**Background**

A school-supplies company wants a new science kit for lessons on water and air pressure. It is a toy truck with a rocket launcher on its back. Water from one hand syringe raises the launcher, and air from a second fires a soft rocket. Children from eight years build it themselves and use it indoors, at a table. The company expects to sell 20,000 kits a year to schools and shops.

**Goals**

- The launcher rises from level to at least 45 degrees and stays at any angle when the child lets go.
- The rocket flies at least 3 m.
- Normal use takes no more than 15 N of thumb force.
- Both syringes are worked away from the truck, on lines at least 300 mm long.
- The truck has a camouflage print.

**Constraints**

- Children assemble the kit by hand, without glue or tools. It has no motor or battery.
- The unbuilt kit fits the company's standard carton, 320 by 220 by 60 mm inside.
- The built model, dry and with both syringes, weighs no more than 120 g.
- The built truck is no longer than 250 mm at any launcher angle, hoses aside.
- A child can push a plunger with up to 30 N. That must do no damage at either end of the launcher's travel.
- The rocket weighs no more than 2 g and leaves with no more than 0.08 J. It must not fit wholly into the small-parts cylinder of ISO 8124-1.
- Schools replace worn syringes from ordinary stock, so nozzles are slip cones to ISO 80369-7.

The designer's answer:

**What the thumb has to do**

Two jobs share one limit of 15 N: lifting the launcher and firing the rocket. The lift is the lighter one. A launcher of about 21 g, its share of the lifting gear included, has its centre some 80 mm from the hinge and asks 0.21 N × 80 mm = 17 N mm when level. Syringe seals will drag more than that weighs; I allow 2 N for a small syringe and 3 N for a large one. The hard case is a 30 N push against a stop, so where the stops sit matters more than the lift.

**A body that ships flat and stays light**

A ready-made body of the size I need is 62 mm wide and 65 mm high, and the carton is 60 mm deep. The truck therefore travels as flat pieces. They come to about 580 cm² at 2.5 mm thick, or 145 cm³. In plywood at 0.6 g/cm³ that is 87 g, and with roughly 65 g of syringes, wheels, hoses and pins the model passes 120 g. Paper-faced polystyrene foam board weighs about 30 g for the same area, takes the print while flat, and is strong enough indoors if the loads stay small.

Two side panels carry everything. Floor, roof, windscreen and front panel stand between them on 11 mm tabs. Slots are 2.1 mm wide for the 2.5 mm board, so the squeezed foam holds without glue.

At 20,000 kits a year every board is die cut with steel rules. That asks for flat outlines, rounded corners and no slot under 1.5 mm. The two launcher plates are one shape, as are the windscreen and front panel.

**The launcher lies over the cab**

A launcher kept behind the cab would need its hinge about 150 mm behind the cab's rear edge at 62 mm, so at 212 mm. Raised, its rear corner swings 40 mm behind the hinge, which makes 252 mm. Over the cab, the hinge sits 180 mm from the nose and the truck measures 220 mm at full lift. The hinge must then be 71 mm up, in round ears at the tail, so that the launcher clears the roof.

**A small ram, driven by a large syringe**

The ram can't stand upright, because there are only about 44 mm between floor and launcher. It lies under the launcher, pivoted 28.5 mm below and 10.5 mm ahead of the hinge. With the launcher level, that leaves 103 mm between pivot and lift pin. A closed 20 ml syringe is 117 mm long; a 5 ml one is 88.5 mm and fits.

The line from pivot to lift pin passes 30 mm from the hinge, so the lift takes 17 / 30 = 0.6 N. The hand syringe is a 20 ml size, with 18.7 mm of bore against 12.4 mm, an area ratio of 2.27. The thumb needs (0.6 + 2) × 2.27 + 3 = 9 N. At 15 N the ram has (15 − 3) / 2.27 − 2 = 3.3 N to give.

The same drag holds the launcher up: 2 + 3 / 2.27 = 3.3 N against 0.6 N. No lock or valve is needed. The price is coarse control, since 12 mm of thumb travel covers the whole lift.

**Stops inside the syringes**

If the launcher stopped against board, a 30 N thumb would put (30 − 3) / 2.27 − 2 = 10 N on the pins. Two 2.5 mm boards on a 2 mm pin offer 10 mm², so 1 MPa, enough to dent foam. Lifting alone gives 0.06 MPa.

Both ends of travel therefore lie in the syringes. Going down, the ram's piston bottoms at −2 degrees, with the launch barrel's flange 3.4 mm above the roof. Going up, the hand piston bottoms. A fill of 3.2 ml moves the ram 26.5 mm and ends the lift at 51 degrees, with the cheeks 2 mm clear of the hinge pin.

**Holding round syringes in flat board**

Two cheeks carry the ram barrel. Its finger flange passes through a 1.5 mm slot in each, and a small plate grips its nozzle. The barrel lies 15 mm above the pivot, so nozzle and hose pass over the pin.

At the other end, two bracket plates close over the plunger's upright rib. A T-slot traps the thumb disc, which pushes on solid board.

The launcher is a box of two walls and two plates. The walls' long lugs carry the hinge and lift pins, so no separate brackets are needed.

**A rocket that releases itself**

If the rocket simply slid off a tube, its speed would depend on how fast the child pushes. Here a sealing band holds it until the air reaches about 0.35 bar, and the stored air does the rest. The barrel is that of a 10 ml syringe with a 15 mm bore: 0.035 MPa × 177 mm² = 6 N on the band.

A 5 ml hand syringe would be marginal. Barrel and hose hold 12 ml of air, so reaching 0.35 bar takes 4.6 of the 5.9 ml at full draw and leaves little for leaks. A 20 ml syringe needs 8.5 ml from full draw, and both hand syringes are then alike. Firing takes 0.035 × 275 + 3 = 13 N.

The rocket is closed-cell EVA foam, expanded in a shut mould. Its 6 cm³ weigh 0.7 g; solid polyethylene would weigh nearly 6 g. I estimate 8 m/s, which is ½ × 0.0007 × 8² = 0.022 J.

**Wheels, pins and bought parts**

A wheel cut from board would have only 2.5 mm of bore to keep it square. The wheels are moulded in HDPE with a 7.5 mm bore and press onto 2 mm plated steel axles, which turn in 2.3 mm holes in the side panels' lugs. The other four pins are hard stainless wire.

I buy the sixteen soft collars that locate the pins and axles, the syringes and launch barrel, and the silicone hose, 3 mm inside. The hoses, 350 and 430 mm long, stretch over the slip cones.

**Building it and keeping it working**

1. Put the inner collars on the axles.
2. Slip the nozzle plate onto the ram, fill and bleed the water circuit with its hand plunger home, then close cheeks and bracket over the ram and fit their pins.
3. Build the launcher box round its barrel, with the air hose on, and fit the hinge pin.
4. Stand everything in one side panel and close the other over it.
5. Fit the outer collars, lift pin and wheels.
6. Join the air syringe, draw its plunger and load the rocket.

The collars and hoses pull off again, so a worn syringe can be changed.

**Check against the brief**

- Level to 45 degrees: met, −2 to 51 degrees with the 3.2 ml fill; 45 degrees takes 2.9 ml.
- Stays at any angle: met on paper, with five times the force needed; seal drag is to be tested.
- Flight of 3 m: to be tested. I estimate 4 m, with 3 to 7 m over the scatter of friction and size.
- Thumb force of 15 N: 9 N to lift and 13 N to fire, to be tested with real seals. The limit allows (15 − 3) / 275 = 0.0436 MPa, or 7.7 N on the band. The 0.06 J estimated below for the highest band friction takes more than that, so the band needs a closer tolerance before release; less squeeze alone would cut the shortest flights below 3 m.
- Lines of 300 mm: met, 350 and 430 mm.
- Camouflage print: not in the model yet, where each board has one plain colour. The pattern must be drawn, to be printed before cutting.
- No glue, tools, motor or battery: met, except that pressing a wheel on with the palm takes an estimated 40 N, to be tested with children.
- Carton: met. The largest board is 187 by 65 mm; the boards lie in two or three layers under syringes no more than 38 mm across.
- Mass of 120 g: met, estimated at 95 g dry.
- Length of 250 mm: met, 220 mm at full lift.
- A 30 N push at either end of travel: missed. The lower end holds, but the upper end only with the right fill; 0.3 ml too much uses up the clearance at the hinge pin, and a hard thumb then puts 10 N on the board. Before release the ram needs a stop of its own, a separate part between plunger and barrel that works whatever the child's fill and moves over to a new syringe; its hold is to be tested against 30 / 2.27 = 13 N, since some seals may hardly drag. What it grips has still to be worked out: inside the barrel the plunger's ribs leave it 0.4 mm of room and a bead 0.3 mm high to catch, and outside, on a pin through two boards, 13 N on 10 mm² is 1.3 MPa and dents them. The drawing doesn't have this stop yet.
- Rocket of 2 g: met, 0.7 g.
- Energy of 0.08 J: to be tested. I estimate 0.02 to 0.03 J, and 0.06 J at the highest band friction.
- Small-parts cylinder: met, 71 mm long against a 65 mm diagonal.
- Slip nozzles: met. A new ram or launch barrel must also have a flange that fits its slots, which not every make will; replacement from ordinary stock stays open until makes that fit are found and named in the instructions.

These weak spots stay open:

- Holding the launcher down against a hard thumb still puts 10 N on the board. At 1 MPa that dents it, so the pin holes need a larger bearing area.
- Lifting it by hand loads the bracket's thin jaws with 3.3 N; their strength has still to be worked out.
- Each shot kicks back with about 6 N for a moment. On the hinge holes that is 0.6 MPa, so wear there is to be tested.
- The air circuit has no valve, so the plunger must be drawn before the rocket is loaded, and the instructions must say so.

design.py (build123d, millimetres) builds the pieces and their assembly, and ends with product, the parts list, where each made piece names the folder of its shop programs. Its other words: bodies: what moves as one, the first standing still; joins: how the copies of a body hold; joints: a tree, each at 0 in the pose drawn; after: joints that move first; holds_by: the pair that keeps a setting, or hand, or load; stops: copies that meet at the end of a range; loops: pins that close a linkage; couples: gears, screws, belts and cables; rolls: how it runs on the floor; cables: drawn only; order: each copy with the way it comes from, and how far; show: about six seconds of the product at work; comes_out: pulls right out; along: threaded on before the wire is fixed; slings: cloth or cord fast to two bodies; yearly: how many are made in a year; spec: the ratings, loads, sizes and flows of such a product; drives: what moves each axis; tools: tool points with their payload.

FILE: design.py
"""Hydraulic rocket launcher truck: a slot-together foam-board kit, raised by water and fired by air."""
from collections import namedtuple
from math import acos, asin, atan2, cos, degrees, hypot, pi, radians, sin, sqrt, tan

from build123d import *


# The cab faces -Y. X runs across the truck, Y from its nose to its tail.

# Board and its joints
BOARD = 2.5
TAB, PROUD = 11, 0.5  # width of a tab, and how far it stands out of its slot
PINCH = 0.4  # slots are this much narrower than the board, and fixed pin holes than the wire
CORNER, NIB = 2, 0.5  # radii of outline corners and of tab tips
WIRE = 2  # axles and pins
RUN_HOLE = 2.3
GRIP_HOLE = WIRE - PINCH
END_PLAY = 0.3

# Body
LENGTH, WIDTH = 184, 62
INSIDE = WIDTH - 2 * BOARD
SILL, BONNET, NOTCH, TOP = 24, 50.5, 58, 73
SCREEN_TOP, CAB_REAR, NOTCH_FRONT, NOTCH_REAR, BED_FRONT = 23, 62, 66.5, 74, 78.5
HINGE, EAR_R = (180, 71), 7
PIVOT = (169.5, 42.5)
AXLES = (42, 166)
CARRIER_WIDE, CARRIER_DEEP, CARRIER_SLOPE = 24, 11, 63
CAB_PANEL = 23
FRONT_AT, SCREEN_AT, SCREEN_SLOPE = (5, 36.5), (15, 57.5), 46
ROOF_AT, ROOF_LENGTH, ROOF_SHIFT = (40, 67.5), 39, 3
FLOOR_AT, FLOOR_PITCH = (105.5, 34.5), 95
FLOOR_LENGTH = 132

# Wheels
WHEEL_R, WHEEL_WIDE, WHEEL_WALL = 18, 12.5, 1.8
OVER_WHEELS = 110
SHOULDER_OUT, SHOULDER_IN, DRAFT = 3.2, 1.5, 1.5
RIM_R, RIB, RIB_HIGH, RIB_ROOT = 14.2, 1, 0.7, 0.4
SPOKES, PANEL_FROM, PANEL_ROOT, PANEL_MOUTH, PANEL_NOSE, PANEL_SUNK, PIP_R = 5, 3.6, 4, 11, 2, 0.5, 0.9
TREADS, TREAD_DEEP = 60, 0.35
HUB_R, HUB_SET_IN, HUB_ROOT = 2.2, 3, 0.6
WHEEL_BORE, CRUSH_BORE, CRUSH_RIBS, CRUSH_WIDE, CRUSH_LENGTH = 2.1, 1.9, 3, 0.5, 4  # the bore guides the axle, and three ribs grip it; a thumb seats the wheel with about 40 N
HUB_VENT = 1.2  # the axle stops on the ledge round this hole
LEAD_IN = 0.3
AXLE_LENGTH = 106
AXLE_SEAT = WHEEL_WIDE - (OVER_WHEELS - AXLE_LENGTH) / 2

# Pins and collars
LONG_PIN, LIFT_PIN, SHORT_PIN = 75, 52, 20
COLLAR_D, COLLAR_LENGTH, COLLAR_EDGE = 6, 4, 0.8
COLLAR_BORE = 1.7  # soft, stretched over the wire

# Launcher, measured forward and up from its hinge
ELEVATION = 41.5
PLATE_REAR, PLATE_LENGTH, PLATE_WIDE, PLATE_CORNER, FRONT_CORNER = -19, 166, 47, 3, 5
UNDERSIDE, BOX_HIGH, WALL_PITCH = 9, 22, 32
WALL_REAR, WALL_LENGTH = -18.5, 151.5
LIFT_AT, MID_TAB = (110, -3), 66
WALL_TABS = (0, MID_TAB, LIFT_AT[0])
LUG_LENGTH = 16
SEAM, TAB_SEAT = 0.7, 1.5  # the plates lie on a seat each side of every tab, and an open seam runs between the seats
MUZZLE = 139.5
BULKHEAD_HOLE = 16  # a push fit on the barrel
BORE_HEIGHT = UNDERSIDE + BOARD + BOX_HIGH / 2

NOSE_R, NOSE_OUT = 8, 2.8
SHOULDER_D = 18  # flat, and 1.5 wider a side than the bore: the rocket stops on the barrel's flange
BAND_D, BAND_LENGTH, BAND_LEAD = 15.8, 2, 1.5  # squeezed 0.4 a side by the plain bore ahead of the bead, it seals and holds about 6 N
PLUG_D, PLUG_LENGTH, PLUG_CONE = 14.2, 12, 5  # clears the bead, and is the piston while the stored air expands
TAIL_D, TAIL_LENGTH, TAIL_END, TAIL_DRAFT = 8, 60, 3, 1  # thin, to leave that air its room; at 71 overall the rocket can't enter the small-parts cylinder of ISO 8124-1

# Lift cylinder, measured forward and up from its pivot
OFFSET = 15  # the barrel lies above the pivot, so that nozzle and hose clear the pin
CHEEK_HIGH, HEAD_HIGH, HEAD_LONG, HEAD_AT = 18, 27, 11, 73
EYE_R, HEEL_R = 6, 14  # tail of the cheek
HEEL_DROP = 3  # the top edge falls towards the tail, and stays 2 clear of the hinge pin
NOZZLE_PLATE, NOZZLE_PLATE_UP, NOZZLE_HOLE = 20, 10.5, 4.1

# Plunger bracket, measured forward and up from the lift pin
BRACKET_FRONT, BRACKET_HIGH, BRACKET_STEP = 4, 15, -7
LOBE_REAR, LOBE_BOTTOM, LOBE_R = -23, -16, 6
DISC_AT, CLAMP_AT = -11.5, (-14.5, -10.5)
BRIDGE, HOOK, RIB_SLOT = 4.5, 6, 1.5  # board above and behind the thumb disc, and the slot for the level rib
DISC_SLOT = 1.5  # the narrowest slot that the die cuts; the thumb disc fills it

# Syringes: bore, outside, length to the shoulder; radius, wing radius and length of the flange; thumb disc and its stand-off; millilitres and ticks
Syringe = namedtuple("Syringe", "bore outside length flange_r wing_r flange_long disc stand_off ml ticks")
HAND = Syringe(18.7, 20.3, 87, 12, 5.5, 38, 20, 15, 20, 20)
GUN = Syringe(15, 16.5, 76, 9.75, 7, 32, None, None, 10, 10)
RAM = Syringe(12.4, 13.7, 60, 8, 4.5, 23, 14, 13.5, 5, 25)
FLANGE, DISC, WEB, CONE = 1.9, 1.5, 1, 2.5
NOZZLE_D, NOZZLE_LENGTH, NOZZLE_TAPER, NOZZLE_BORE = 4, 10, 0.06, 2  # Luer slip cone, ISO 80369-7
NOZZLE_END = CONE + WEB + NOZZLE_LENGTH
BEAD, BEAD_AT = 0.3, 3  # ring in the mouth that keeps the piston in
TIP_LENGTH, LIP, SQUEEZE, ROD_PLAY = 7, 1.6, 0.15, 0.1
STEM_LENGTH, BARB_LENGTH, STEM, BARB = 3, 2, 0.4, 0.6  # head inside the tip, its radii as shares of the bore's
WAIST, NICK_AT, NICK_R = 0.5, 20, 2.5  # the ribs narrow towards the thumb, and are nicked behind the seal
GRIPS, GRIP_PITCH = 5, 2.5
TICK_WIDE, TICK_DEEP, TICK_ARC, LONG_TICK = 0.4, 0.1, 30, 5

# Hand syringes on the table: x and y of the mouth, heading from +Y towards +X, roll
WATER_LIES, AIR_LIES = (142, 100, 4, 210), (174, 62, 12, -77)
AIR_DRAWN, RIB_TURN = 40, 13
FILL = 3.2  # millilitres between the two water pistons, besides what fills hose and nozzles; read on the ram's own scale

# Hoses: the straight at each nozzle, and the corners of the way between them
HOSE_D, HOSE_BORE, HOSE_ON, HOSE_FLARE = 4.5, 3, 7.5, 2
WATER_RUN = (14, [(-34, 222, 45), (-52, 260, 50), (-27, 276, 43), (47, 248, 34), (105, 228, 20), (130, 235, 16)], 10)
AIR_RUN = (72, [(-11, 215, 11), (93, 236, 3), (156, 272, 3), (190, 230, 5)], 12)


def ram_at(elevation):
    """Slope of the cylinder, and the distance along it from its pivot to the lift pin."""
    e = radians(elevation)
    ahead = PIVOT[0] - HINGE[0] + LIFT_AT[0] * cos(e) - LIFT_AT[1] * sin(e)
    up = HINGE[1] - PIVOT[1] + LIFT_AT[0] * sin(e) + LIFT_AT[1] * cos(e)
    span = hypot(ahead, up)
    return degrees(atan2(up, ahead) - asin(OFFSET / span)), sqrt(span**2 - OFFSET**2)


def elevation_at(reach):
    """Slope of the launcher when the lift pin is that far along the cylinder."""
    back, up = HINGE[0] - PIVOT[0], HINGE[1] - PIVOT[1]
    post, arm = hypot(back, up), hypot(*LIFT_AT)
    corner = acos((post**2 + arm**2 - reach**2 - OFFSET**2) / (2 * post * arm))
    return degrees(corner - atan2(up, back) - atan2(LIFT_AT[1], LIFT_AT[0]))


RAM_SLOPE, RAM_REACH = ram_at(ELEVATION)
RAM_MOUTH = HEAD_AT + FLANGE / 2
RAM_CLOSED = RAM_MOUTH + RAM.stand_off + DISC - DISC_AT
RAM_STROKE = 1000 * FILL / (pi * RAM.bore**2 / 4)
RAM_DRAWN = RAM_REACH - RAM_CLOSED
NOZZLE_PLATE_AT = RAM_MOUTH - RAM.length - CONE - WEB - BOARD / 2
WATER_RATIO = (HAND.bore / RAM.bore) ** 2  # the ram travels 2.3 times as far as the hand plunger
WATER_DRAWN = (RAM_STROKE - RAM_DRAWN) / WATER_RATIO
# Both ends of the lift lie inside the syringes, so the thumb's force never reaches the board: the ram's piston bottoms at -2 degrees, 3 above the roof, and the hand piston at 51.
LOWEST, HIGHEST = elevation_at(RAM_CLOSED), elevation_at(RAM_CLOSED + RAM_STROKE)


def flange_width(size, reach):
    """Width of a syringe's finger flange at that distance from its axis."""
    lean = asin((size.flange_r - size.wing_r) / (size.flange_long / 2 - size.wing_r))
    return 2 * (size.flange_r - reach * sin(lean)) / cos(lean)


def make_side_panel():
    with BuildPart() as panel:
        with BuildSketch() as outline:
            Polygon((0, SILL), (LENGTH, SILL), (LENGTH, TOP), (BED_FRONT, TOP), (NOTCH_REAR, NOTCH), (NOTCH_FRONT, NOTCH), (CAB_REAR, TOP), (SCREEN_TOP, TOP), (0, BONNET), align=None)
            with Locations(*[(y, SILL - CARRIER_DEEP / 2) for y in AXLES]):
                Trapezoid(CARRIER_WIDE, CARRIER_DEEP, CARRIER_SLOPE, rotation=180)
            with Locations(HINGE):
                Circle(EAR_R)
            fillet([v for v in outline.vertices() if v.X < HINGE[0] + EAR_R - NIB], CORNER)
            floor_tabs = [Pos(FLOOR_AT[0] + side * FLOOR_PITCH / 2, FLOOR_AT[1]) for side in (-1, 1)]
            with Locations(Location(FRONT_AT, 90), Location(SCREEN_AT, SCREEN_SLOPE), Pos(*ROOF_AT), *floor_tabs):
                Rectangle(TAB, BOARD - PINCH, mode=Mode.SUBTRACT)
            with Locations(*[(y, WHEEL_R) for y in AXLES]):
                Circle(RUN_HOLE / 2, mode=Mode.SUBTRACT)
            with Locations(HINGE, PIVOT):
                Circle(GRIP_HOLE / 2, mode=Mode.SUBTRACT)
        extrude(amount=BOARD / 2, both=True)
    return panel.part


def cross_panel(length, span, tabs, hole=None, hole_at=0):
    """A board that stands between two others, with tabs through both."""
    with BuildPart() as panel:
        with BuildSketch():
            RectangleRounded(length, span, NIB)
            with Locations(*[(x, 0) for x in tabs]):
                RectangleRounded(TAB, span + 2 * (BOARD + PROUD), NIB)
            if hole:
                with Locations((hole_at, 0)):
                    Circle(hole / 2, mode=Mode.SUBTRACT)
        extrude(amount=BOARD / 2, both=True)
    return panel.part


def make_floor():
    return cross_panel(FLOOR_LENGTH, INSIDE, (-FLOOR_PITCH / 2, FLOOR_PITCH / 2))


def make_roof():
    return cross_panel(ROOF_LENGTH, INSIDE, (-ROOF_SHIFT,))


def make_cab_panel():
    return cross_panel(CAB_PANEL, INSIDE, (0,))


def make_bulkhead():
    return cross_panel(WALL_PITCH - BOARD - 2 * END_PLAY, BOX_HIGH, (0,), hole=BULKHEAD_HOLE)


def make_nozzle_plate():
    return cross_panel(NOZZLE_PLATE, RAM.outside, (0,), NOZZLE_HOLE, OFFSET - NOZZLE_PLATE_UP)


def make_launcher_plate():
    with BuildPart() as plate:
        with BuildSketch() as outline:
            with Locations((PLATE_REAR + PLATE_LENGTH / 2, 0)):
                Rectangle(PLATE_LENGTH, PLATE_WIDE)
            fillet(outline.vertices().group_by(Axis.X)[0], PLATE_CORNER)
            fillet(outline.vertices().group_by(Axis.X)[-1], FRONT_CORNER)
            with Locations(*[(x, side * WALL_PITCH / 2) for x in WALL_TABS for side in (-1, 1)], Location((MID_TAB, 0), 90)):
                Rectangle(TAB, BOARD - PINCH, mode=Mode.SUBTRACT)
            with Locations((MUZZLE - FLANGE / 2, 0)):
                Rectangle(FLANGE - PINCH, flange_width(GUN, BOX_HIGH / 2), mode=Mode.SUBTRACT)
        extrude(amount=BOARD / 2, both=True)
    return plate.part


def make_launcher_wall():
    with BuildPart() as wall:
        with BuildSketch():
            with Locations((WALL_REAR + WALL_LENGTH / 2, BORE_HEIGHT)):
                RectangleRounded(WALL_LENGTH, BOX_HIGH - 2 * SEAM, NIB)
            with Locations(*[(x, BORE_HEIGHT) for x in WALL_TABS]):
                RectangleRounded(TAB + 2 * TAB_SEAT, BOX_HIGH, NIB)
                RectangleRounded(TAB, BOX_HIGH + 2 * (BOARD + PROUD), NIB)
            with Locations((0, UNDERSIDE - LUG_LENGTH), (LIFT_AT[0], UNDERSIDE - LUG_LENGTH)):
                RectangleRounded(TAB, LUG_LENGTH + BOX_HIGH, CORNER, align=(Align.CENTER, Align.MIN))
            Circle(RUN_HOLE / 2, mode=Mode.SUBTRACT)
            with Locations(LIFT_AT):
                Circle(GRIP_HOLE / 2, mode=Mode.SUBTRACT)
        extrude(amount=BOARD / 2, both=True)
    return wall.part


def make_cheek():
    top, bottom = OFFSET + CHEEK_HIGH / 2, OFFSET - CHEEK_HIGH / 2
    with BuildPart() as cheek:
        with BuildSketch() as outline:
            Polygon((-EYE_R, -EYE_R), (EYE_R, -EYE_R), (3 * EYE_R, bottom), (HEAD_AT, bottom), (HEAD_AT, top), (-EYE_R, top - HEEL_DROP), align=None)
            fillet(outline.vertices().group_by(Axis.X)[0].sort_by(Axis.Y)[-1], HEEL_R)
            fillet([v for v in outline.vertices() if v.Y < bottom + NIB and v.X < HEAD_AT], EYE_R)
            with Locations((HEAD_AT, OFFSET)):
                RectangleRounded(HEAD_LONG, HEAD_HIGH, 2 * NIB)
                Rectangle(FLANGE - PINCH, flange_width(RAM, RAM.outside / 2), mode=Mode.SUBTRACT)
            with Locations((NOZZLE_PLATE_AT, NOZZLE_PLATE_UP)):
                Rectangle(BOARD - PINCH, TAB, mode=Mode.SUBTRACT)
            Circle(RUN_HOLE / 2, mode=Mode.SUBTRACT)
        extrude(amount=BOARD / 2, both=True)
    return cheek.part


def make_bracket_plate():
    """Two of these are clamped on the plunger's upright rib. A T-slot, open to the rear for the level rib, takes the thumb disc and pinches its rim.
    The disc pushes on the solid front with 0.6 N; the jaws behind it are loaded only if the launcher is lifted by hand, with 3.3 N against the seals."""
    half, hook_rear, top = BRACKET_HIGH / 2, DISC_AT - DISC - HOOK, RAM.disc / 2 + BRIDGE
    with BuildPart() as plate:
        with BuildSketch() as outline:
            Polygon((LOBE_REAR, LOBE_BOTTOM), (BRACKET_STEP, LOBE_BOTTOM), (BRACKET_STEP, -half), (BRACKET_FRONT, -half), (BRACKET_FRONT, half), (BRACKET_STEP, half),
                    (BRACKET_STEP, top), (hook_rear, top), (hook_rear, -WEB / 2), (LOBE_REAR, -WEB / 2), align=None)
            fillet(outline.vertices().group_by(Axis.X)[0].sort_by(Axis.Y)[0], LOBE_R)
            fillet([v for v in outline.vertices() if v.X > BRACKET_STEP - NIB or v.Y > -WEB], 2 * NIB)
            with Locations((DISC_AT - DISC / 2, 0)):
                SlotOverall(RAM.disc - PINCH, DISC_SLOT, rotation=90, mode=Mode.SUBTRACT)
            with Locations((DISC_AT - DISC / 2, -WEB / 2)):
                Rectangle(DISC_AT - LOBE_REAR, RIB_SLOT, align=(Align.MAX, Align.MIN), mode=Mode.SUBTRACT)
            Circle(RUN_HOLE / 2, mode=Mode.SUBTRACT)
            with Locations(CLAMP_AT):
                Circle(GRIP_HOLE / 2, mode=Mode.SUBTRACT)
        extrude(amount=BOARD / 2, both=True)
    return plate.part


def make_wheel():
    """A tyre shell, open on its inner side, with a ribbed rim and five sunk panels between its spokes."""
    face, lean = WHEEL_WIDE - RIB_HIGH, tan(radians(DRAFT))
    under, inner, bore, vent = face - WHEEL_WALL, WHEEL_R - WHEEL_WALL, WHEEL_BORE / 2, HUB_VENT / 2
    crown = WHEEL_R - lean * (face - SHOULDER_IN)
    with BuildSketch() as frame:
        Polygon((PANEL_FROM, -PANEL_ROOT / 2), (RIM_R, -PANEL_MOUTH / 2), (RIM_R, PANEL_MOUTH / 2), (PANEL_FROM, PANEL_ROOT / 2), align=None)
        fillet(frame.vertices().group_by(Axis.X)[0], PANEL_NOSE)
        Circle(RIM_R - RIB / 2, mode=Mode.INTERSECT)
    with BuildSketch() as panel:
        add(frame.sketch)
        offset(amount=-RIB)
        with Locations((RIM_R - 1.5 * RIB, 0)):
            Circle(PIP_R, mode=Mode.SUBTRACT)
        fillet(panel.vertices().sort_by_distance((RIM_R, 0, 0))[:4], 1.5 * RIB_ROOT)
    with BuildPart() as groove:
        with Locations(Pos(WHEEL_R + TREAD_DEEP, 0, SHOULDER_IN) * Rot(0, -2 * DRAFT, 0)):
            Cylinder(2 * TREAD_DEEP, face, align=(Align.CENTER, Align.CENTER, Align.MIN))
        fillet(groove.edges().sort_by(Axis.Z)[0], 1.8 * TREAD_DEEP)
    with BuildPart() as wheel:
        with BuildSketch(Plane.XZ) as section:
            Polygon((bore, HUB_SET_IN + LEAD_IN), (bore + LEAD_IN, HUB_SET_IN), (HUB_R - lean * under, HUB_SET_IN), (HUB_R, under), (inner - lean * under, under), (inner, 0),
                    (WHEEL_R - SHOULDER_IN / 2, 0), (WHEEL_R, SHOULDER_IN), (crown, face), (vent, face), (vent, AXLE_SEAT), (bore, AXLE_SEAT), align=None)
            fillet(section.vertices().group_by(Axis.Y)[-1].sort_by(Axis.X)[-1], SHOULDER_OUT)
            hub_root, tyre_root = section.vertices().filter_by_position(Axis.Y, under - HUB_ROOT, under + HUB_ROOT).sort_by(Axis.X)[-2:]
            fillet(tyre_root, SHOULDER_OUT - WHEEL_WALL)
            fillet(section.vertices().sort_by_distance(hub_root)[0], HUB_ROOT)
        revolve(axis=Axis.Z)
        with BuildSketch(Plane.XY.offset(AXLE_SEAT)):
            with PolarLocations(bore, CRUSH_RIBS):
                Rectangle(CRUSH_WIDE, CRUSH_WIDE)
            Circle(CRUSH_BORE / 2, mode=Mode.SUBTRACT)
        extrude(amount=-CRUSH_LENGTH)
        with BuildSketch(Plane.XY.offset(face)) as ribs:
            Circle(RIM_R)
            Circle(RIM_R - 1.5 * RIB, mode=Mode.SUBTRACT)
            with PolarLocations(0, SPOKES):
                add(frame.sketch)
            fillet([v for v in ribs.vertices() if RIM_R - 2 * RIB < hypot(v.X, v.Y) < RIM_R - RIB], 1.5 * RIB_ROOT)
        extrude(amount=RIB_HIGH)
        with BuildSketch(Plane.XY.offset(WHEEL_WIDE)):
            with PolarLocations(0, SPOKES):
                add(panel.sketch)
        extrude(amount=-RIB_HIGH - PANEL_SUNK, mode=Mode.SUBTRACT)
        panel_floor = face - PANEL_SUNK
        roots = [e for f in wheel.faces().filter_by(Plane.XY) if panel_floor - RIB_ROOT < f.center().Z < face + RIB_ROOT for e in f.edges()]
        fillet([e for e in roots if WHEEL_BORE < hypot((e @ 0.5).X, (e @ 0.5).Y) < RIM_R + RIB_ROOT / 2], RIB_ROOT)
        with PolarLocations(0, TREADS):
            add(groove.part, mode=Mode.SUBTRACT)
    return wheel.part


def steel_pin(length):
    with BuildPart() as pin:
        Cylinder(WIRE / 2, length)
        chamfer(pin.edges().filter_by(GeomType.CIRCLE), LEAD_IN)
    return pin.part


def make_axle():
    return steel_pin(AXLE_LENGTH)


def make_long_pin():
    return steel_pin(LONG_PIN)


def make_lift_pin():
    return steel_pin(LIFT_PIN)


def make_short_pin():
    return steel_pin(SHORT_PIN)


def make_collar():
    bore, half = COLLAR_BORE / 2, COLLAR_LENGTH / 2
    end = COLLAR_D / 2 - half * tan(radians(DRAFT))
    with BuildPart() as collar:
        with BuildSketch(Plane.XZ) as section:
            Polygon((bore, -half), (end, -half), (COLLAR_D / 2, 0), (end, half), (bore, half), align=None)
            chamfer(section.vertices().group_by(Axis.X)[0], LEAD_IN)
            fillet(section.vertices().group_by(Axis.X)[-2], COLLAR_EDGE)
        revolve(axis=Axis.Z)
    return collar.part


def make_rocket():
    """A round nose that flares to a flat shoulder; behind it the sealing band, the plug and a thin tail."""
    shoulder, band, plug, tail = SHOULDER_D / 2, BAND_D / 2, PLUG_D / 2, TAIL_D / 2
    flare = acos(NOSE_R / hypot(shoulder, NOSE_OUT)) - atan2(NOSE_OUT, shoulder)
    lean, lead_end, tail_root = tan(radians(TAIL_DRAFT)), BAND_LENGTH + BAND_LEAD, PLUG_LENGTH + PLUG_CONE
    with BuildPart() as rocket:
        with BuildSketch(Plane.XZ) as section:
            with BuildLine():
                nose = CenterArc((0, NOSE_OUT), NOSE_R, degrees(flare), 90 - degrees(flare))
                Polyline(nose @ 1, (0, -TAIL_LENGTH), (tail - lean * (TAIL_LENGTH - tail_root), -TAIL_LENGTH), (tail, -tail_root), (plug - lean * (PLUG_LENGTH - lead_end), -PLUG_LENGTH),
                         (plug, -lead_end), (band, -BAND_LENGTH), (band, 0), (shoulder, 0), nose @ 0)
            make_face()
            fillet([v for v in section.vertices() if v.X > NIB and v.Y < -lead_end - NIB], TAIL_END)
        revolve(axis=Axis.Z)
    return rocket.part


def barrel(size):
    """Mouth at the origin, nozzle towards +X, wings along Y, scale on +Z."""
    r, out = size.bore / 2, size.outside / 2
    root = size.length + CONE + WEB
    wing = size.flange_long / 2 - size.wing_r
    lean = asin((size.flange_r - size.wing_r) / wing)
    with BuildPart() as part:
        with BuildSketch(Plane.YZ):
            with BuildLine():
                for turn in (1, -1):
                    hub = (turn * size.flange_r * sin(lean), size.flange_r * cos(lean))
                    tip = (turn * (wing + size.wing_r * sin(lean)), size.wing_r * cos(lean))
                    Line(hub, tip)
                    ThreePointArc(tip, (turn * size.flange_long / 2, 0), (tip[0], -tip[1]))
                    Line((tip[0], -tip[1]), (hub[0], -hub[1]))
                    ThreePointArc((hub[0], turn * hub[1]), (0, turn * size.flange_r), (-hub[0], turn * hub[1]))
            make_face()
            Circle(out, mode=Mode.SUBTRACT)
        extrude(amount=FLANGE)
        with BuildSketch():
            Polygon((0, r), (BEAD_AT - WEB, r), (BEAD_AT, r - BEAD), (BEAD_AT + BEAD, r), (size.length, r), (size.length + CONE, NOZZLE_BORE / 2), (root + NOZZLE_LENGTH, NOZZLE_BORE / 2),
                    (root + NOZZLE_LENGTH, NOZZLE_D / 2), (root, (NOZZLE_D + NOZZLE_TAPER * NOZZLE_LENGTH) / 2), (size.length + WEB, out), (0, out), align=None)
        revolve(axis=Axis.X)
        pitch = 1000 * size.ml / size.ticks / (pi * r**2)
        for k in range(size.ticks + 1):
            with BuildSketch(Plane.XZ.rotated((TICK_ARC, 0, 0))):
                with Locations((size.length - TICK_WIDE - k * pitch, out)):
                    Rectangle(TICK_WIDE, 2 * TICK_DEEP)
            revolve(axis=Axis((0, 0, 0), (-1, 0, 0)), revolution_arc=TICK_ARC * (1 if k % LONG_TICK else 2), mode=Mode.SUBTRACT)
    return part.part


def tip_head(size):
    """Section of the barbed head that the rubber tip snaps on."""
    r, seat = size.bore / 2, size.length - TIP_LENGTH
    barb, end = seat + STEM_LENGTH, seat + STEM_LENGTH + BARB_LENGTH
    return (end, 0), (end, STEM * r), (barb, BARB * r), (barb, STEM * r), (seat, STEM * r)


def plunger(size):
    """Pushed home in its barrel's frame: thumb disc, cross ribs, seal disc and head."""
    r, back, seat = size.bore / 2, -size.stand_off, size.length - TIP_LENGTH
    rib = r - BEAD - ROD_PLAY
    with BuildPart() as part:
        with BuildSketch():
            Polygon((seat - WEB, 0), *tip_head(size), (seat, r - ROD_PLAY), (seat - WEB, r - ROD_PLAY), align=None)
            with Locations((back, 0)):
                Rectangle(DISC, size.disc / 2, align=(Align.MAX, Align.MIN))
        revolve(axis=Axis.X)
        for plane in (Plane.XY, Plane.XZ):
            with BuildSketch(plane):
                Polygon((back, -WAIST * r), (back + size.disc, -rib), (seat - WEB, -rib), (seat - WEB, rib), (back + size.disc, rib), (back, WAIST * r), align=None)
                with Locations((seat - NICK_AT, rib), (seat - NICK_AT, -rib)):
                    RegularPolygon(NICK_R, 4, mode=Mode.SUBTRACT)
            extrude(amount=WEB / 2, both=True)
        with BuildSketch(Plane.YZ.offset(back - DISC)):
            with GridLocations(0, GRIP_PITCH, 1, GRIPS):
                SlotOverall(size.disc / 2, TICK_WIDE)
        extrude(amount=TICK_DEEP, mode=Mode.SUBTRACT)
    return part.part


def piston_tip(size):
    """Rubber cap with two sealing lips, at its free size: the bore squeezes them. Pushed home, its cone seats in the barrel's."""
    r, seat = size.bore / 2, size.length - TIP_LENGTH
    lip, land, nozzle = r + SQUEEZE, r - 2 * BEAD, NOZZLE_BORE / 2
    with BuildPart() as tip:
        with BuildSketch():
            with BuildLine():
                ThreePointArc((seat, land), (seat + LIP / 2, lip), (seat + LIP, land))
                Line((seat + LIP, land), (size.length - LIP, land))
                ThreePointArc((size.length - LIP, land), (size.length - LIP / 2, lip), (size.length, land))
                Polyline((size.length, land), (size.length + CONE * (r - land) / (r - nozzle), land), (size.length + CONE, nozzle), (size.length + CONE, 0), *tip_head(size), (seat, land))
            make_face()
        revolve(axis=Axis.X)
    return tip.part


def make_hand_barrel():
    return barrel(HAND)


def make_hand_plunger():
    return plunger(HAND)


def make_hand_tip():
    return piston_tip(HAND)


def make_ram_barrel():
    return barrel(RAM)


def make_ram_plunger():
    return plunger(RAM)


def make_ram_tip():
    return piston_tip(RAM)


def make_launch_barrel():
    return barrel(GUN)


def bends(start, run, end):
    """The arcs of a hose between two nozzle tips: first point, direction there, last point."""
    first, between, last = run
    corners = [Vector(p) for p in (point(start, HOSE_FLARE), point(start, first), *between, point(end, last), point(end, HOSE_FLARE))]
    room = [(b - a).length * (0.95 if k in (0, len(corners) - 2) else 0.49) for k, (a, b) in enumerate(zip(corners, corners[1:]))]
    arcs = []
    for k, (before, corner, after) in enumerate(zip(corners, corners[1:], corners[2:])):
        into, out, lead = (corner - before).normalized(), (after - corner).normalized(), min(room[k : k + 2])
        arcs.append((corner - into * lead, into, corner + out * lead))
    return arcs


def hose(start, run, end):
    """Soft tube as it lies, with its origin at the first nozzle's tip; each end is stretched over a nozzle's cone."""
    home = Pos(-start.position)
    start, end = home * start, home * end
    run = (run[0], [point(home, *corner) for corner in run[1]], run[2])
    tip, root = NOZZLE_D / 2 - SQUEEZE, (NOZZLE_D + NOZZLE_TAPER * HOSE_ON) / 2 - SQUEEZE
    wall = (HOSE_D - HOSE_BORE) / 2
    with BuildPart() as tube:
        with BuildLine():
            reached = point(start, HOSE_FLARE)
            for first, direction, last in bends(start, run, end):
                Line(reached, first)
                TangentArc(first, last, tangent=direction)
                reached = last
            Line(reached, point(end, HOSE_FLARE))
        with BuildSketch(Plane(point(start, HOSE_FLARE), z_dir=way(start, 1))):
            Circle(HOSE_D / 2)
            Circle(HOSE_BORE / 2, mode=Mode.SUBTRACT)
        sweep()
        for nozzle in (start, end):
            with BuildSketch(Plane(nozzle)):
                Polygon((-HOSE_ON, root), (0, tip), (HOSE_FLARE, HOSE_BORE / 2), (HOSE_FLARE, HOSE_D / 2), (0, tip + wall), (-HOSE_ON, root + wall), align=None)
            revolve(axis=Axis(nozzle.position, way(nozzle, 1)))
    return tube.part


def make_water_hose():
    return hose(RAM_NOZZLE, WATER_RUN, WATER_NOZZLE)


def make_air_hose():
    return hose(GUN_NOZZLE, AIR_RUN, AIR_NOZZLE)


def sloped(at, slope):
    """Frame on the truck's middle plane: x forward and rising by slope, y up, z across."""
    return Plane((0, *at), x_dir=(0, -cos(radians(slope)), sin(radians(slope))), z_dir=(-1, 0, 0)).location


def crosswise(at, slope):
    """Place of a board between the side panels."""
    return Pos(0, *at) * Rot(slope, 0, 0) * Rot(0, 0, 90)


def lying(x, y, heading, roll):
    """Place of a hand syringe that rests on one wing of its flange and on its shoulder."""
    wing = (HAND.flange_long / 2 - HAND.wing_r) * abs(sin(radians(roll))) + HAND.wing_r
    dip = atan2(wing - HAND.outside / 2, HAND.length + WEB - FLANGE)
    return Pos(x, y, wing * cos(dip) + FLANGE * sin(dip)) * Rot(0, 0, 90 - heading) * Rot(0, degrees(dip), 0) * Rot(roll, 0, 0)


def pair(frame, half):
    """A place at each side, the near one first."""
    return [frame * Pos(0, 0, side * half) for side in (-1, 1)]


def point(frame, x=0, y=0, z=0):
    return tuple((frame * Pos(x, y, z)).position)


def way(frame, x=0, y=0, z=0):
    return tuple((frame * Pos(x, y, z)).position - frame.position)


LAUNCHER = sloped(HINGE, ELEVATION)
CYLINDER = sloped(PIVOT, RAM_SLOPE)
BRACKET = CYLINDER * Pos(RAM_REACH, OFFSET)
CLAMP = BRACKET * Pos(*CLAMP_AT)
LIFT = LAUNCHER * Pos(*LIFT_AT)
RAM_PLACE = CYLINDER * Pos(RAM_MOUTH, OFFSET) * Rot(0, 180, 0) * Rot(-90, 0, 0)
GUN_PLACE = LAUNCHER * Pos(MUZZLE, BORE_HEIGHT) * Rot(0, 180, 0)
WATER_PLACE, AIR_PLACE = lying(*WATER_LIES), lying(*AIR_LIES)
HAND_PISTONS = WATER_PLACE * Pos(-WATER_DRAWN, 0), AIR_PLACE * Pos(-AIR_DRAWN, 0)
RAM_NOZZLE, GUN_NOZZLE, WATER_NOZZLE, AIR_NOZZLE = (place * Pos(size.length + NOZZLE_END, 0) for place, size in ((RAM_PLACE, RAM), (GUN_PLACE, GUN), (WATER_PLACE, HAND), (AIR_PLACE, HAND)))
AXLE_PLACES = [sloped((y, WHEEL_R), 0) for y in AXLES]

if __name__ == "__main__":
    side_panel, floor, roof, cab_panel = make_side_panel(), make_floor(), make_roof(), make_cab_panel()
    launcher_plate, launcher_wall, bulkhead = make_launcher_plate(), make_launcher_wall(), make_bulkhead()
    cheek, nozzle_plate, bracket_plate = make_cheek(), make_nozzle_plate(), make_bracket_plate()
    wheel, axle, collar, rocket = make_wheel(), make_axle(), make_collar(), make_rocket()
    long_pin, lift_pin, short_pin = make_long_pin(), make_lift_pin(), make_short_pin()
    hand_barrel, hand_plunger, hand_tip = make_hand_barrel(), make_hand_plunger(), make_hand_tip()
    ram_barrel, ram_plunger, ram_tip, launch_barrel = make_ram_barrel(), make_ram_plunger(), make_ram_tip(), make_launch_barrel()
    water_hose, air_hose = make_water_hose(), make_air_hose()
    assembly = Compound(children=[
        *[Plane.YZ.offset(side * (WIDTH - BOARD) / 2).location * side_panel for side in (1, -1)],  # Side panel
        crosswise(FLOOR_AT, 0) * floor,  # Floor-1
        crosswise(ROOF_AT, 0) * Pos(ROOF_SHIFT, 0) * roof,  # Roof-1
        crosswise(FRONT_AT, 90) * cab_panel,  # Cab panel-1
        crosswise(SCREEN_AT, SCREEN_SLOPE) * cab_panel,  # Cab panel-2
        *[place * axle for place in AXLE_PLACES],  # Axle
        *[Pos(side * (OVER_WHEELS / 2 - WHEEL_WIDE), y, WHEEL_R) * Rot(0, side * 90, 0) * Rot(0, 0, 90 - side * 90) * wheel for y in AXLES for side in (1, -1)],  # Wheel
        *[LAUNCHER * Pos(0, BORE_HEIGHT + side * (BOX_HIGH + BOARD) / 2) * Rot(-90, 0, 0) * launcher_plate for side in (-1, 1)],  # Launcher plate
        *[at * launcher_wall for at in pair(LAUNCHER, WALL_PITCH / 2)],  # Launcher wall
        LAUNCHER * Pos(MID_TAB, BORE_HEIGHT) * Rot(0, 90, 0) * bulkhead,  # Bulkhead-1
        GUN_PLACE * launch_barrel,  # Launch barrel-1
        GUN_PLACE * Rot(0, -90, 0) * rocket,  # Rocket-1
        *[at * cheek for at in pair(CYLINDER, (RAM.outside + BOARD) / 2)],  # Cheek
        CYLINDER * Pos(NOZZLE_PLATE_AT, NOZZLE_PLATE_UP) * Rot(0, 90, 0) * Rot(0, 0, 90) * nozzle_plate,  # Nozzle plate-1
        RAM_PLACE * ram_barrel,  # Ram barrel-1
        RAM_PLACE * Pos(-RAM_DRAWN, 0) * ram_plunger,  # Ram plunger-1
        RAM_PLACE * Pos(-RAM_DRAWN, 0) * ram_tip,  # Ram tip-1
        *[at * bracket_plate for at in pair(BRACKET, (WEB + BOARD) / 2)],  # Bracket plate
        LAUNCHER * long_pin,  # Long pin-1
        CYLINDER * long_pin,  # Long pin-2
        LIFT * lift_pin,  # Lift pin-1
        CLAMP * short_pin,  # Short pin-1
        *[at * collar for place in (LAUNCHER, CYLINDER) for at in pair(place, (WIDTH + COLLAR_LENGTH) / 2)],  # Collar
        *[at * collar for at in pair(LAUNCHER, (WALL_PITCH + BOARD + COLLAR_LENGTH) / 2 + END_PLAY)],  # Collar
        *[at * collar for at in pair(CYLINDER, (RAM.outside + COLLAR_LENGTH) / 2 + BOARD + END_PLAY)],  # Collar
        *[at * collar for at in pair(LIFT, (WALL_PITCH + BOARD + COLLAR_LENGTH) / 2)],  # Collar
        *[at * collar for at in pair(CLAMP, (WEB + COLLAR_LENGTH) / 2 + BOARD)],  # Collar
        *[at * collar for place in AXLE_PLACES for at in pair(place, (INSIDE - COLLAR_LENGTH) / 2 - END_PLAY)],  # Collar
        *[place * hand_barrel for place in (WATER_PLACE, AIR_PLACE)],  # Hand barrel
        *[place * Rot(RIB_TURN, 0, 0) * hand_plunger for place in HAND_PISTONS],  # Hand plunger
        *[place * hand_tip for place in HAND_PISTONS],  # Hand tip
        Pos(RAM_NOZZLE.position) * water_hose,  # Water hose-1
        Pos(GUN_NOZZLE.position) * air_hose,  # Air hose-1
    ])

CAMO, OLIVE, GREEN, TAN = "#959c66 plastic", "#5d6a3c plastic", "#4b6652 plastic", "#d0c990 plastic"
ACROSS, UP = [1, 0, 0], [0, 0, 1]
LOWER, RAISE = -RAM_DRAWN, RAM_STROKE - RAM_DRAWN
HAND_STROKE = HAND.length - TIP_LENGTH - WEB - BEAD_AT - BEAD
SHOT = 150
UNLOADED = TAIL_LENGTH + 10  # the rocket is held clear of the muzzle
POP_STROKE = 20  # travel of the air plunger that builds up the pressure at which the rocket lets go
THUMB, HARD_THUMB, HAND_DRAG, RAM_DRAG = 15, 30, 3, 2  # newtons


def copies(piece, *numbers):
    return [f"{piece}-{n}" for n in numbers]


def board(folder, finish):
    return {"folder": folder, "material": "foam", "finish": finish}


def wire(folder):
    return {"folder": folder, "material": "stainless spring steel 301", "finish": "stainless steel"}


def syringe(size, use, material, finish, grams):
    return {"bought": f"disposable syringe {size.ml} ml, Luer slip, as {use}", "material": material, "finish": finish, "grams": grams}


def tubing(length, grams):
    return {"bought": f"silicone hose {HOSE_BORE} x {HOSE_D}, {length} long", "material": "silicone", "finish": "#c5d7e8 rubber", "tube": HOSE_D, "grams": grams}


def from_side(copy, side, travel):
    return {"put": [copy], "from": [side, 0, 0], "travel": travel}


def collars_on(near, far, travel):
    return from_side(f"Collar-{near}", 1, travel), from_side(f"Collar-{far}", -1, travel)


def on_axis(body, place, at, sense):
    return [body, point(place, at), way(place, sense)]


product = {
    "name": "Hydraulic rocket launcher truck",
    "yearly": 20000,
    "pieces": {
        "Side panel": board("side_panel", CAMO),
        "Floor": board("floor", OLIVE),
        "Roof": board("roof", CAMO),
        "Cab panel": board("cab_panel", CAMO),
        "Launcher plate": board("launcher_plate", GREEN),
        "Launcher wall": board("launcher_wall", TAN),
        "Bulkhead": board("bulkhead", TAN),
        "Cheek": board("cheek", TAN),
        "Nozzle plate": board("nozzle_plate", TAN),
        "Bracket plate": board("bracket_plate", OLIVE),
        "Wheel": {"folder": "wheel", "material": "HDPE", "finish": "black plastic"},
        "Collar": {"bought": f"soft shaft sleeve for {WIRE} mm toy axles, {COLLAR_D} x {COLLAR_LENGTH}", "material": "TPE", "finish": "#f0582a plastic", "grams": 0.1},
        "Rocket": {"folder": "rocket", "material": "foam", "finish": "white plastic"},
        "Axle": {"folder": "axle", "material": "steel C45", "finish": "nickel"},
        "Long pin": wire("long_pin"),
        "Lift pin": wire("lift_pin"),
        "Short pin": wire("short_pin"),
        "Hand barrel": syringe(HAND, "hand pump", "PP", "clear", 5.3),
        "Hand plunger": syringe(HAND, "hand pump", "PP", "white plastic", 3.7),
        "Hand tip": syringe(HAND, "hand pump", "rubber", "black rubber", 2),
        "Ram barrel": syringe(RAM, "hydraulic cylinder", "PP", "clear", 2.1),
        "Ram plunger": syringe(RAM, "hydraulic cylinder", "PP", "white plastic", 1.5),
        "Ram tip": syringe(RAM, "hydraulic cylinder", "rubber", "black rubber", 0.8),
        "Launch barrel": {"bought": f"barrel of a disposable syringe {GUN.ml} ml, Luer slip", "material": "PP", "finish": "clear", "grams": 3.2},
        "Water hose": tubing(350, 3.6),
        "Air hose": tubing(430, 4.4),
    },
    # The two hand barrels lie loose on the table, held only by their hoses; they count with the truck
    "bodies": {
        "truck": ["Floor-1"],
        "front axle": ["Axle-1", *copies("Wheel", 1, 2), *copies("Collar", 13, 14)],
        "rear axle": ["Axle-2", *copies("Wheel", 3, 4), *copies("Collar", 15, 16)],
        "launcher": [*copies("Launcher plate", 1, 2), *copies("Launcher wall", 1, 2), "Bulkhead-1", "Launch barrel-1", "Lift pin-1", *copies("Collar", 9, 10)],
        "rocket": ["Rocket-1"],
        "cylinder": [*copies("Cheek", 1, 2), "Nozzle plate-1", "Ram barrel-1"],
        "ram": ["Ram plunger-1", "Ram tip-1", *copies("Bracket plate", 1, 2), "Short pin-1", *copies("Collar", 11, 12)],
        "water plunger": ["Hand plunger-1", "Hand tip-1"],
        "air plunger": ["Hand plunger-2", "Hand tip-2"],
    },
    "joins": [
        *[[tabbed, side, "press"] for tabbed in ("Floor-1", "Roof-1", *copies("Cab panel", 1, 2), *copies("Long pin", 1, 2)) for side in copies("Side panel", 1, 2)],
        *[[tabbed, plate, "press"] for tabbed in (*copies("Launcher wall", 1, 2), "Bulkhead-1") for plate in copies("Launcher plate", 1, 2)],
        *[["Nozzle plate-1", cheek, "press"] for cheek in copies("Cheek", 1, 2)],
        *[["Lift pin-1", wall, "press"] for wall in copies("Launcher wall", 1, 2)],
        *[[held, plate, "press"] for held in ("Short pin-1", "Ram plunger-1") for plate in copies("Bracket plate", 1, 2)],
        *[["Launch barrel-1", holder, "press"] for holder in ("Bulkhead-1", *copies("Launcher plate", 1, 2))],
        *[["Ram barrel-1", holder, "press"] for holder in ("Nozzle plate-1", *copies("Cheek", 1, 2))],
        *[["Water hose-1", barrel, "press"] for barrel in ("Hand barrel-1", "Ram barrel-1")],
        *[["Air hose-1", barrel, "press"] for barrel in ("Hand barrel-2", "Launch barrel-1")],
        *[["Axle-1", hub, "press"] for hub in (*copies("Wheel", 1, 2), *copies("Collar", 13, 14))],
        *[["Axle-2", hub, "press"] for hub in (*copies("Wheel", 3, 4), *copies("Collar", 15, 16))],
        *[["Long pin-1", collar, "press"] for collar in copies("Collar", 1, 2, 5, 6)],
        *[["Long pin-2", collar, "press"] for collar in copies("Collar", 3, 4, 7, 8)],
        *[["Lift pin-1", collar, "press"] for collar in copies("Collar", 9, 10)],
        *[["Short pin-1", collar, "press"] for collar in copies("Collar", 11, 12)],
    ],
    "joints": [
        {"name": "front wheels", "type": "hinge", "on": "truck", "moves": "front axle", "at": point(AXLE_PLACES[0]), "axis": ACROSS},
        {"name": "rear wheels", "type": "hinge", "on": "truck", "moves": "rear axle", "at": point(AXLE_PLACES[1]), "axis": ACROSS},
        {"name": "elevation", "type": "hinge", "on": "truck", "moves": "launcher", "at": point(LAUNCHER), "axis": way(LAUNCHER, z=1), "range": [LOWEST - ELEVATION, HIGHEST - ELEVATION]},
        {"name": "cylinder pivot", "type": "hinge", "on": "truck", "moves": "cylinder", "at": point(CYLINDER), "axis": way(CYLINDER, z=1), "range": [ram_at(e)[0] - RAM_SLOPE for e in (LOWEST, HIGHEST)]},
        {"name": "lift", "type": "slide", "on": "cylinder", "moves": "ram", "at": point(RAM_PLACE), "axis": way(CYLINDER, 1), "range": [LOWER, RAISE]},
        {"name": "water stroke", "type": "slide", "on": "truck", "moves": "water plunger", "at": point(WATER_PLACE), "axis": way(WATER_PLACE, 1), "range": [LOWER / WATER_RATIO, WATER_DRAWN]},
        {"name": "air stroke", "type": "slide", "on": "truck", "moves": "air plunger", "at": point(AIR_PLACE), "axis": way(AIR_PLACE, 1), "range": [AIR_DRAWN - HAND_STROKE, AIR_DRAWN], "after": {"shot": UNLOADED}},
        {"name": "shot", "type": "slide", "on": "launcher", "moves": "rocket", "at": point(GUN_PLACE), "axis": way(LAUNCHER, 1), "range": [0, SHOT], "comes_out": True, "holds_by": ["Rocket-1", "Launch barrel-1"]},
    ],
    "stops": [
        {"joint": "lift", "at": LOWER, "between": ["Ram tip-1", "Ram barrel-1"]},
        {"joint": "water stroke", "at": WATER_DRAWN, "between": ["Hand tip-1", "Hand barrel-1"]},
    ],
    "loops": [{"between": ["ram", "launcher"], "at": point(LIFT), "axis": ACROSS}],
    # Water, not a cable, links the two pistons, in the ratio of their areas
    "couples": [{"follows": "lift", "drive": "water stroke", "ratio": WATER_RATIO, "cable": True}],
    "slings": [["Water hose-1", "truck", "cylinder"], ["Air hose-1", "truck", "launcher"]],
    # The ram gives what is left of the thumb's push after both seals. It lifts with 0.6 N, and the seals' drag holds five times that.
    "drives": [{"joint": "lift", "by": ["Ram barrel-1", "Ram plunger-1"], "rated": round((THUMB - HAND_DRAG) / WATER_RATIO - RAM_DRAG), "peak": round((HARD_THUMB - HAND_DRAG) / WATER_RATIO - RAM_DRAG), "speed": 15}],
    "tools": [{"on": "Launch barrel-1", "at": point(GUN_PLACE), "payload_kg": 0.002}],
    "rolls": {"along": [0, -1, 0], "wheels": [["front wheels", "Wheel-1"], ["rear wheels", "Wheel-3"]]},
    # There is no supply rail, motor or sensor: the thumb is the only source of power, and the motion stops with it.
    # Water: hand syringe 1, water hose, ram; 0.2 bar to lift, 1 bar under a hard thumb only if the launcher is held down.
    # Air: hand syringe 2, air hose, launch barrel. At 0.35 bar (13 N of thumb) the band lets go, and the 9 ml stored behind it throw the 0.7 g rocket at 8 m/s, with 0.025 J.
    "cables": [{"d": 1, "finish": "clear", "through": [
        on_axis("ram", RAM_PLACE, RAM.length + CONE - RAM_DRAWN, 1),
        on_axis("cylinder", RAM_NOZZLE, 0, 1),
        *[["truck" if k > 1 else "cylinder", list(first), list(direction)] for k, (first, direction, _) in enumerate(bends(RAM_NOZZLE, WATER_RUN, WATER_NOZZLE)) if k],
        on_axis("truck", WATER_NOZZLE, 0, -1),
        on_axis("water plunger", WATER_PLACE, HAND.length + CONE - WATER_DRAWN, -1)]}],
    # Each axle and long pin takes its inner collars from its free ends, up to a card's thickness from their boards; it then stands in the first side panel, and the second closes over them all.
    "order": [
        *[{"group": f"axle {n}", "steps": [{"put": [f"Axle-{n}"]}, *collars_on(near, far, 35)]} for n, near, far in ((1, 13, 14), (2, 15, 16))],
        {"group": "water circuit", "steps": [
            {"put": ["Ram barrel-1", "Ram plunger-1", "Ram tip-1"]},
            {"put": ["Nozzle plate-1"], "from": way(RAM_NOZZLE, 1), "travel": 15},
            {"put": ["Water hose-1"], "from": way(RAM_NOZZLE, 1), "travel": 10},
            {"put": ["Hand barrel-1", "Hand plunger-1", "Hand tip-1"], "from": way(WATER_NOZZLE, -1), "travel": 10},
            from_side("Cheek-1", 1, 10), from_side("Cheek-2", -1, 10),
            from_side("Bracket plate-1", 1, 10), from_side("Bracket plate-2", -1, 10),
            from_side("Short pin-1", 1, SHORT_PIN), *collars_on(11, 12, 10),
            from_side("Long pin-2", 1, LONG_PIN), *collars_on(7, 8, 35)]},
        {"group": "air gun", "steps": [
            {"put": ["Launch barrel-1"]},
            {"put": ["Bulkhead-1"], "from": way(GUN_NOZZLE, 1), "travel": 20},
            {"put": ["Air hose-1"], "from": way(GUN_NOZZLE, 1), "travel": 10}]},
        {"group": "launcher box", "steps": [
            {"put": ["Launcher plate-1"]},
            {"put": copies("Launcher wall", 1, 2), "from": way(LAUNCHER, y=1), "travel": 25},
            {"put": ["@air gun"], "from": way(LAUNCHER, y=1), "travel": 35},
            {"put": ["Launcher plate-2"], "from": way(LAUNCHER, y=1), "travel": 10},
            from_side("Long pin-1", 1, LONG_PIN), *collars_on(5, 6, 25)]},
        {"put": ["Side panel-2"]},
        {"put": ["Floor-1", "Roof-1", *copies("Cab panel", 1, 2)], "from": ACROSS, "travel": 10},
        from_side("@axle 1", 1, 30), from_side("@axle 2", 1, 30), from_side("@water circuit", 1, 10),
        {"put": ["@launcher box"], "path": [[10, 0, 0], way(LAUNCHER, y=40)]},
        from_side("Side panel-1", 1, 30), *collars_on(1, 2, 10), *collars_on(3, 4, 10),
        from_side("Lift pin-1", 1, LIFT_PIN), *collars_on(9, 10, 12),
        *[{"put": copies("Wheel", *numbers), "from": [side, 0, 0], "travel": 15} for side, numbers in ((1, (1, 3)), (-1, (2, 4)))],
        {"put": ["Hand barrel-2", "Hand plunger-2", "Hand tip-2"], "from": way(AIR_NOZZLE, -1), "travel": 10},
        {"put": ["Rocket-1"], "from": way(LAUNCHER, 1), "travel": UNLOADED},
    ],
    "show": [
        {"move": {"water stroke": LOWER / WATER_RATIO}, "seconds": 1.6},
        {"move": {"roll": 60}, "seconds": 1.2},
        {"move": {"water stroke": WATER_DRAWN}, "seconds": 2},
        {"move": {"air stroke": POP_STROKE}, "seconds": 0.6},
        {"move": {"air stroke": AIR_DRAWN, "shot": SHOT}, "seconds": 0.6},
    ],
    "spec": {
        "grams": 95,
        "flows": [
            {"of": "water", "bar": 1, "in": point(WATER_PLACE, HAND.length + CONE + WEB), "out": point(RAM_PLACE, RAM.length), "bore": 1.8},
            {"of": "air", "bar": 0.35, "in": point(AIR_PLACE, HAND.length), "out": point(GUN_PLACE, (TAIL_LENGTH + GUN.length) / 2), "bore": 1.8},
        ],
        "loads": [{"joint": "water stroke", "newtons": HARD_THUMB}, {"in": "Ram barrel-1", "bar": 1}],
        # The launcher's weight asks 17 N mm of its hinge when level.
        "work": [{"drive": "water stroke", "by": "finger", "out": "elevation", "travel": HIGHEST - LOWEST, "newtons": 17}],
    },
}
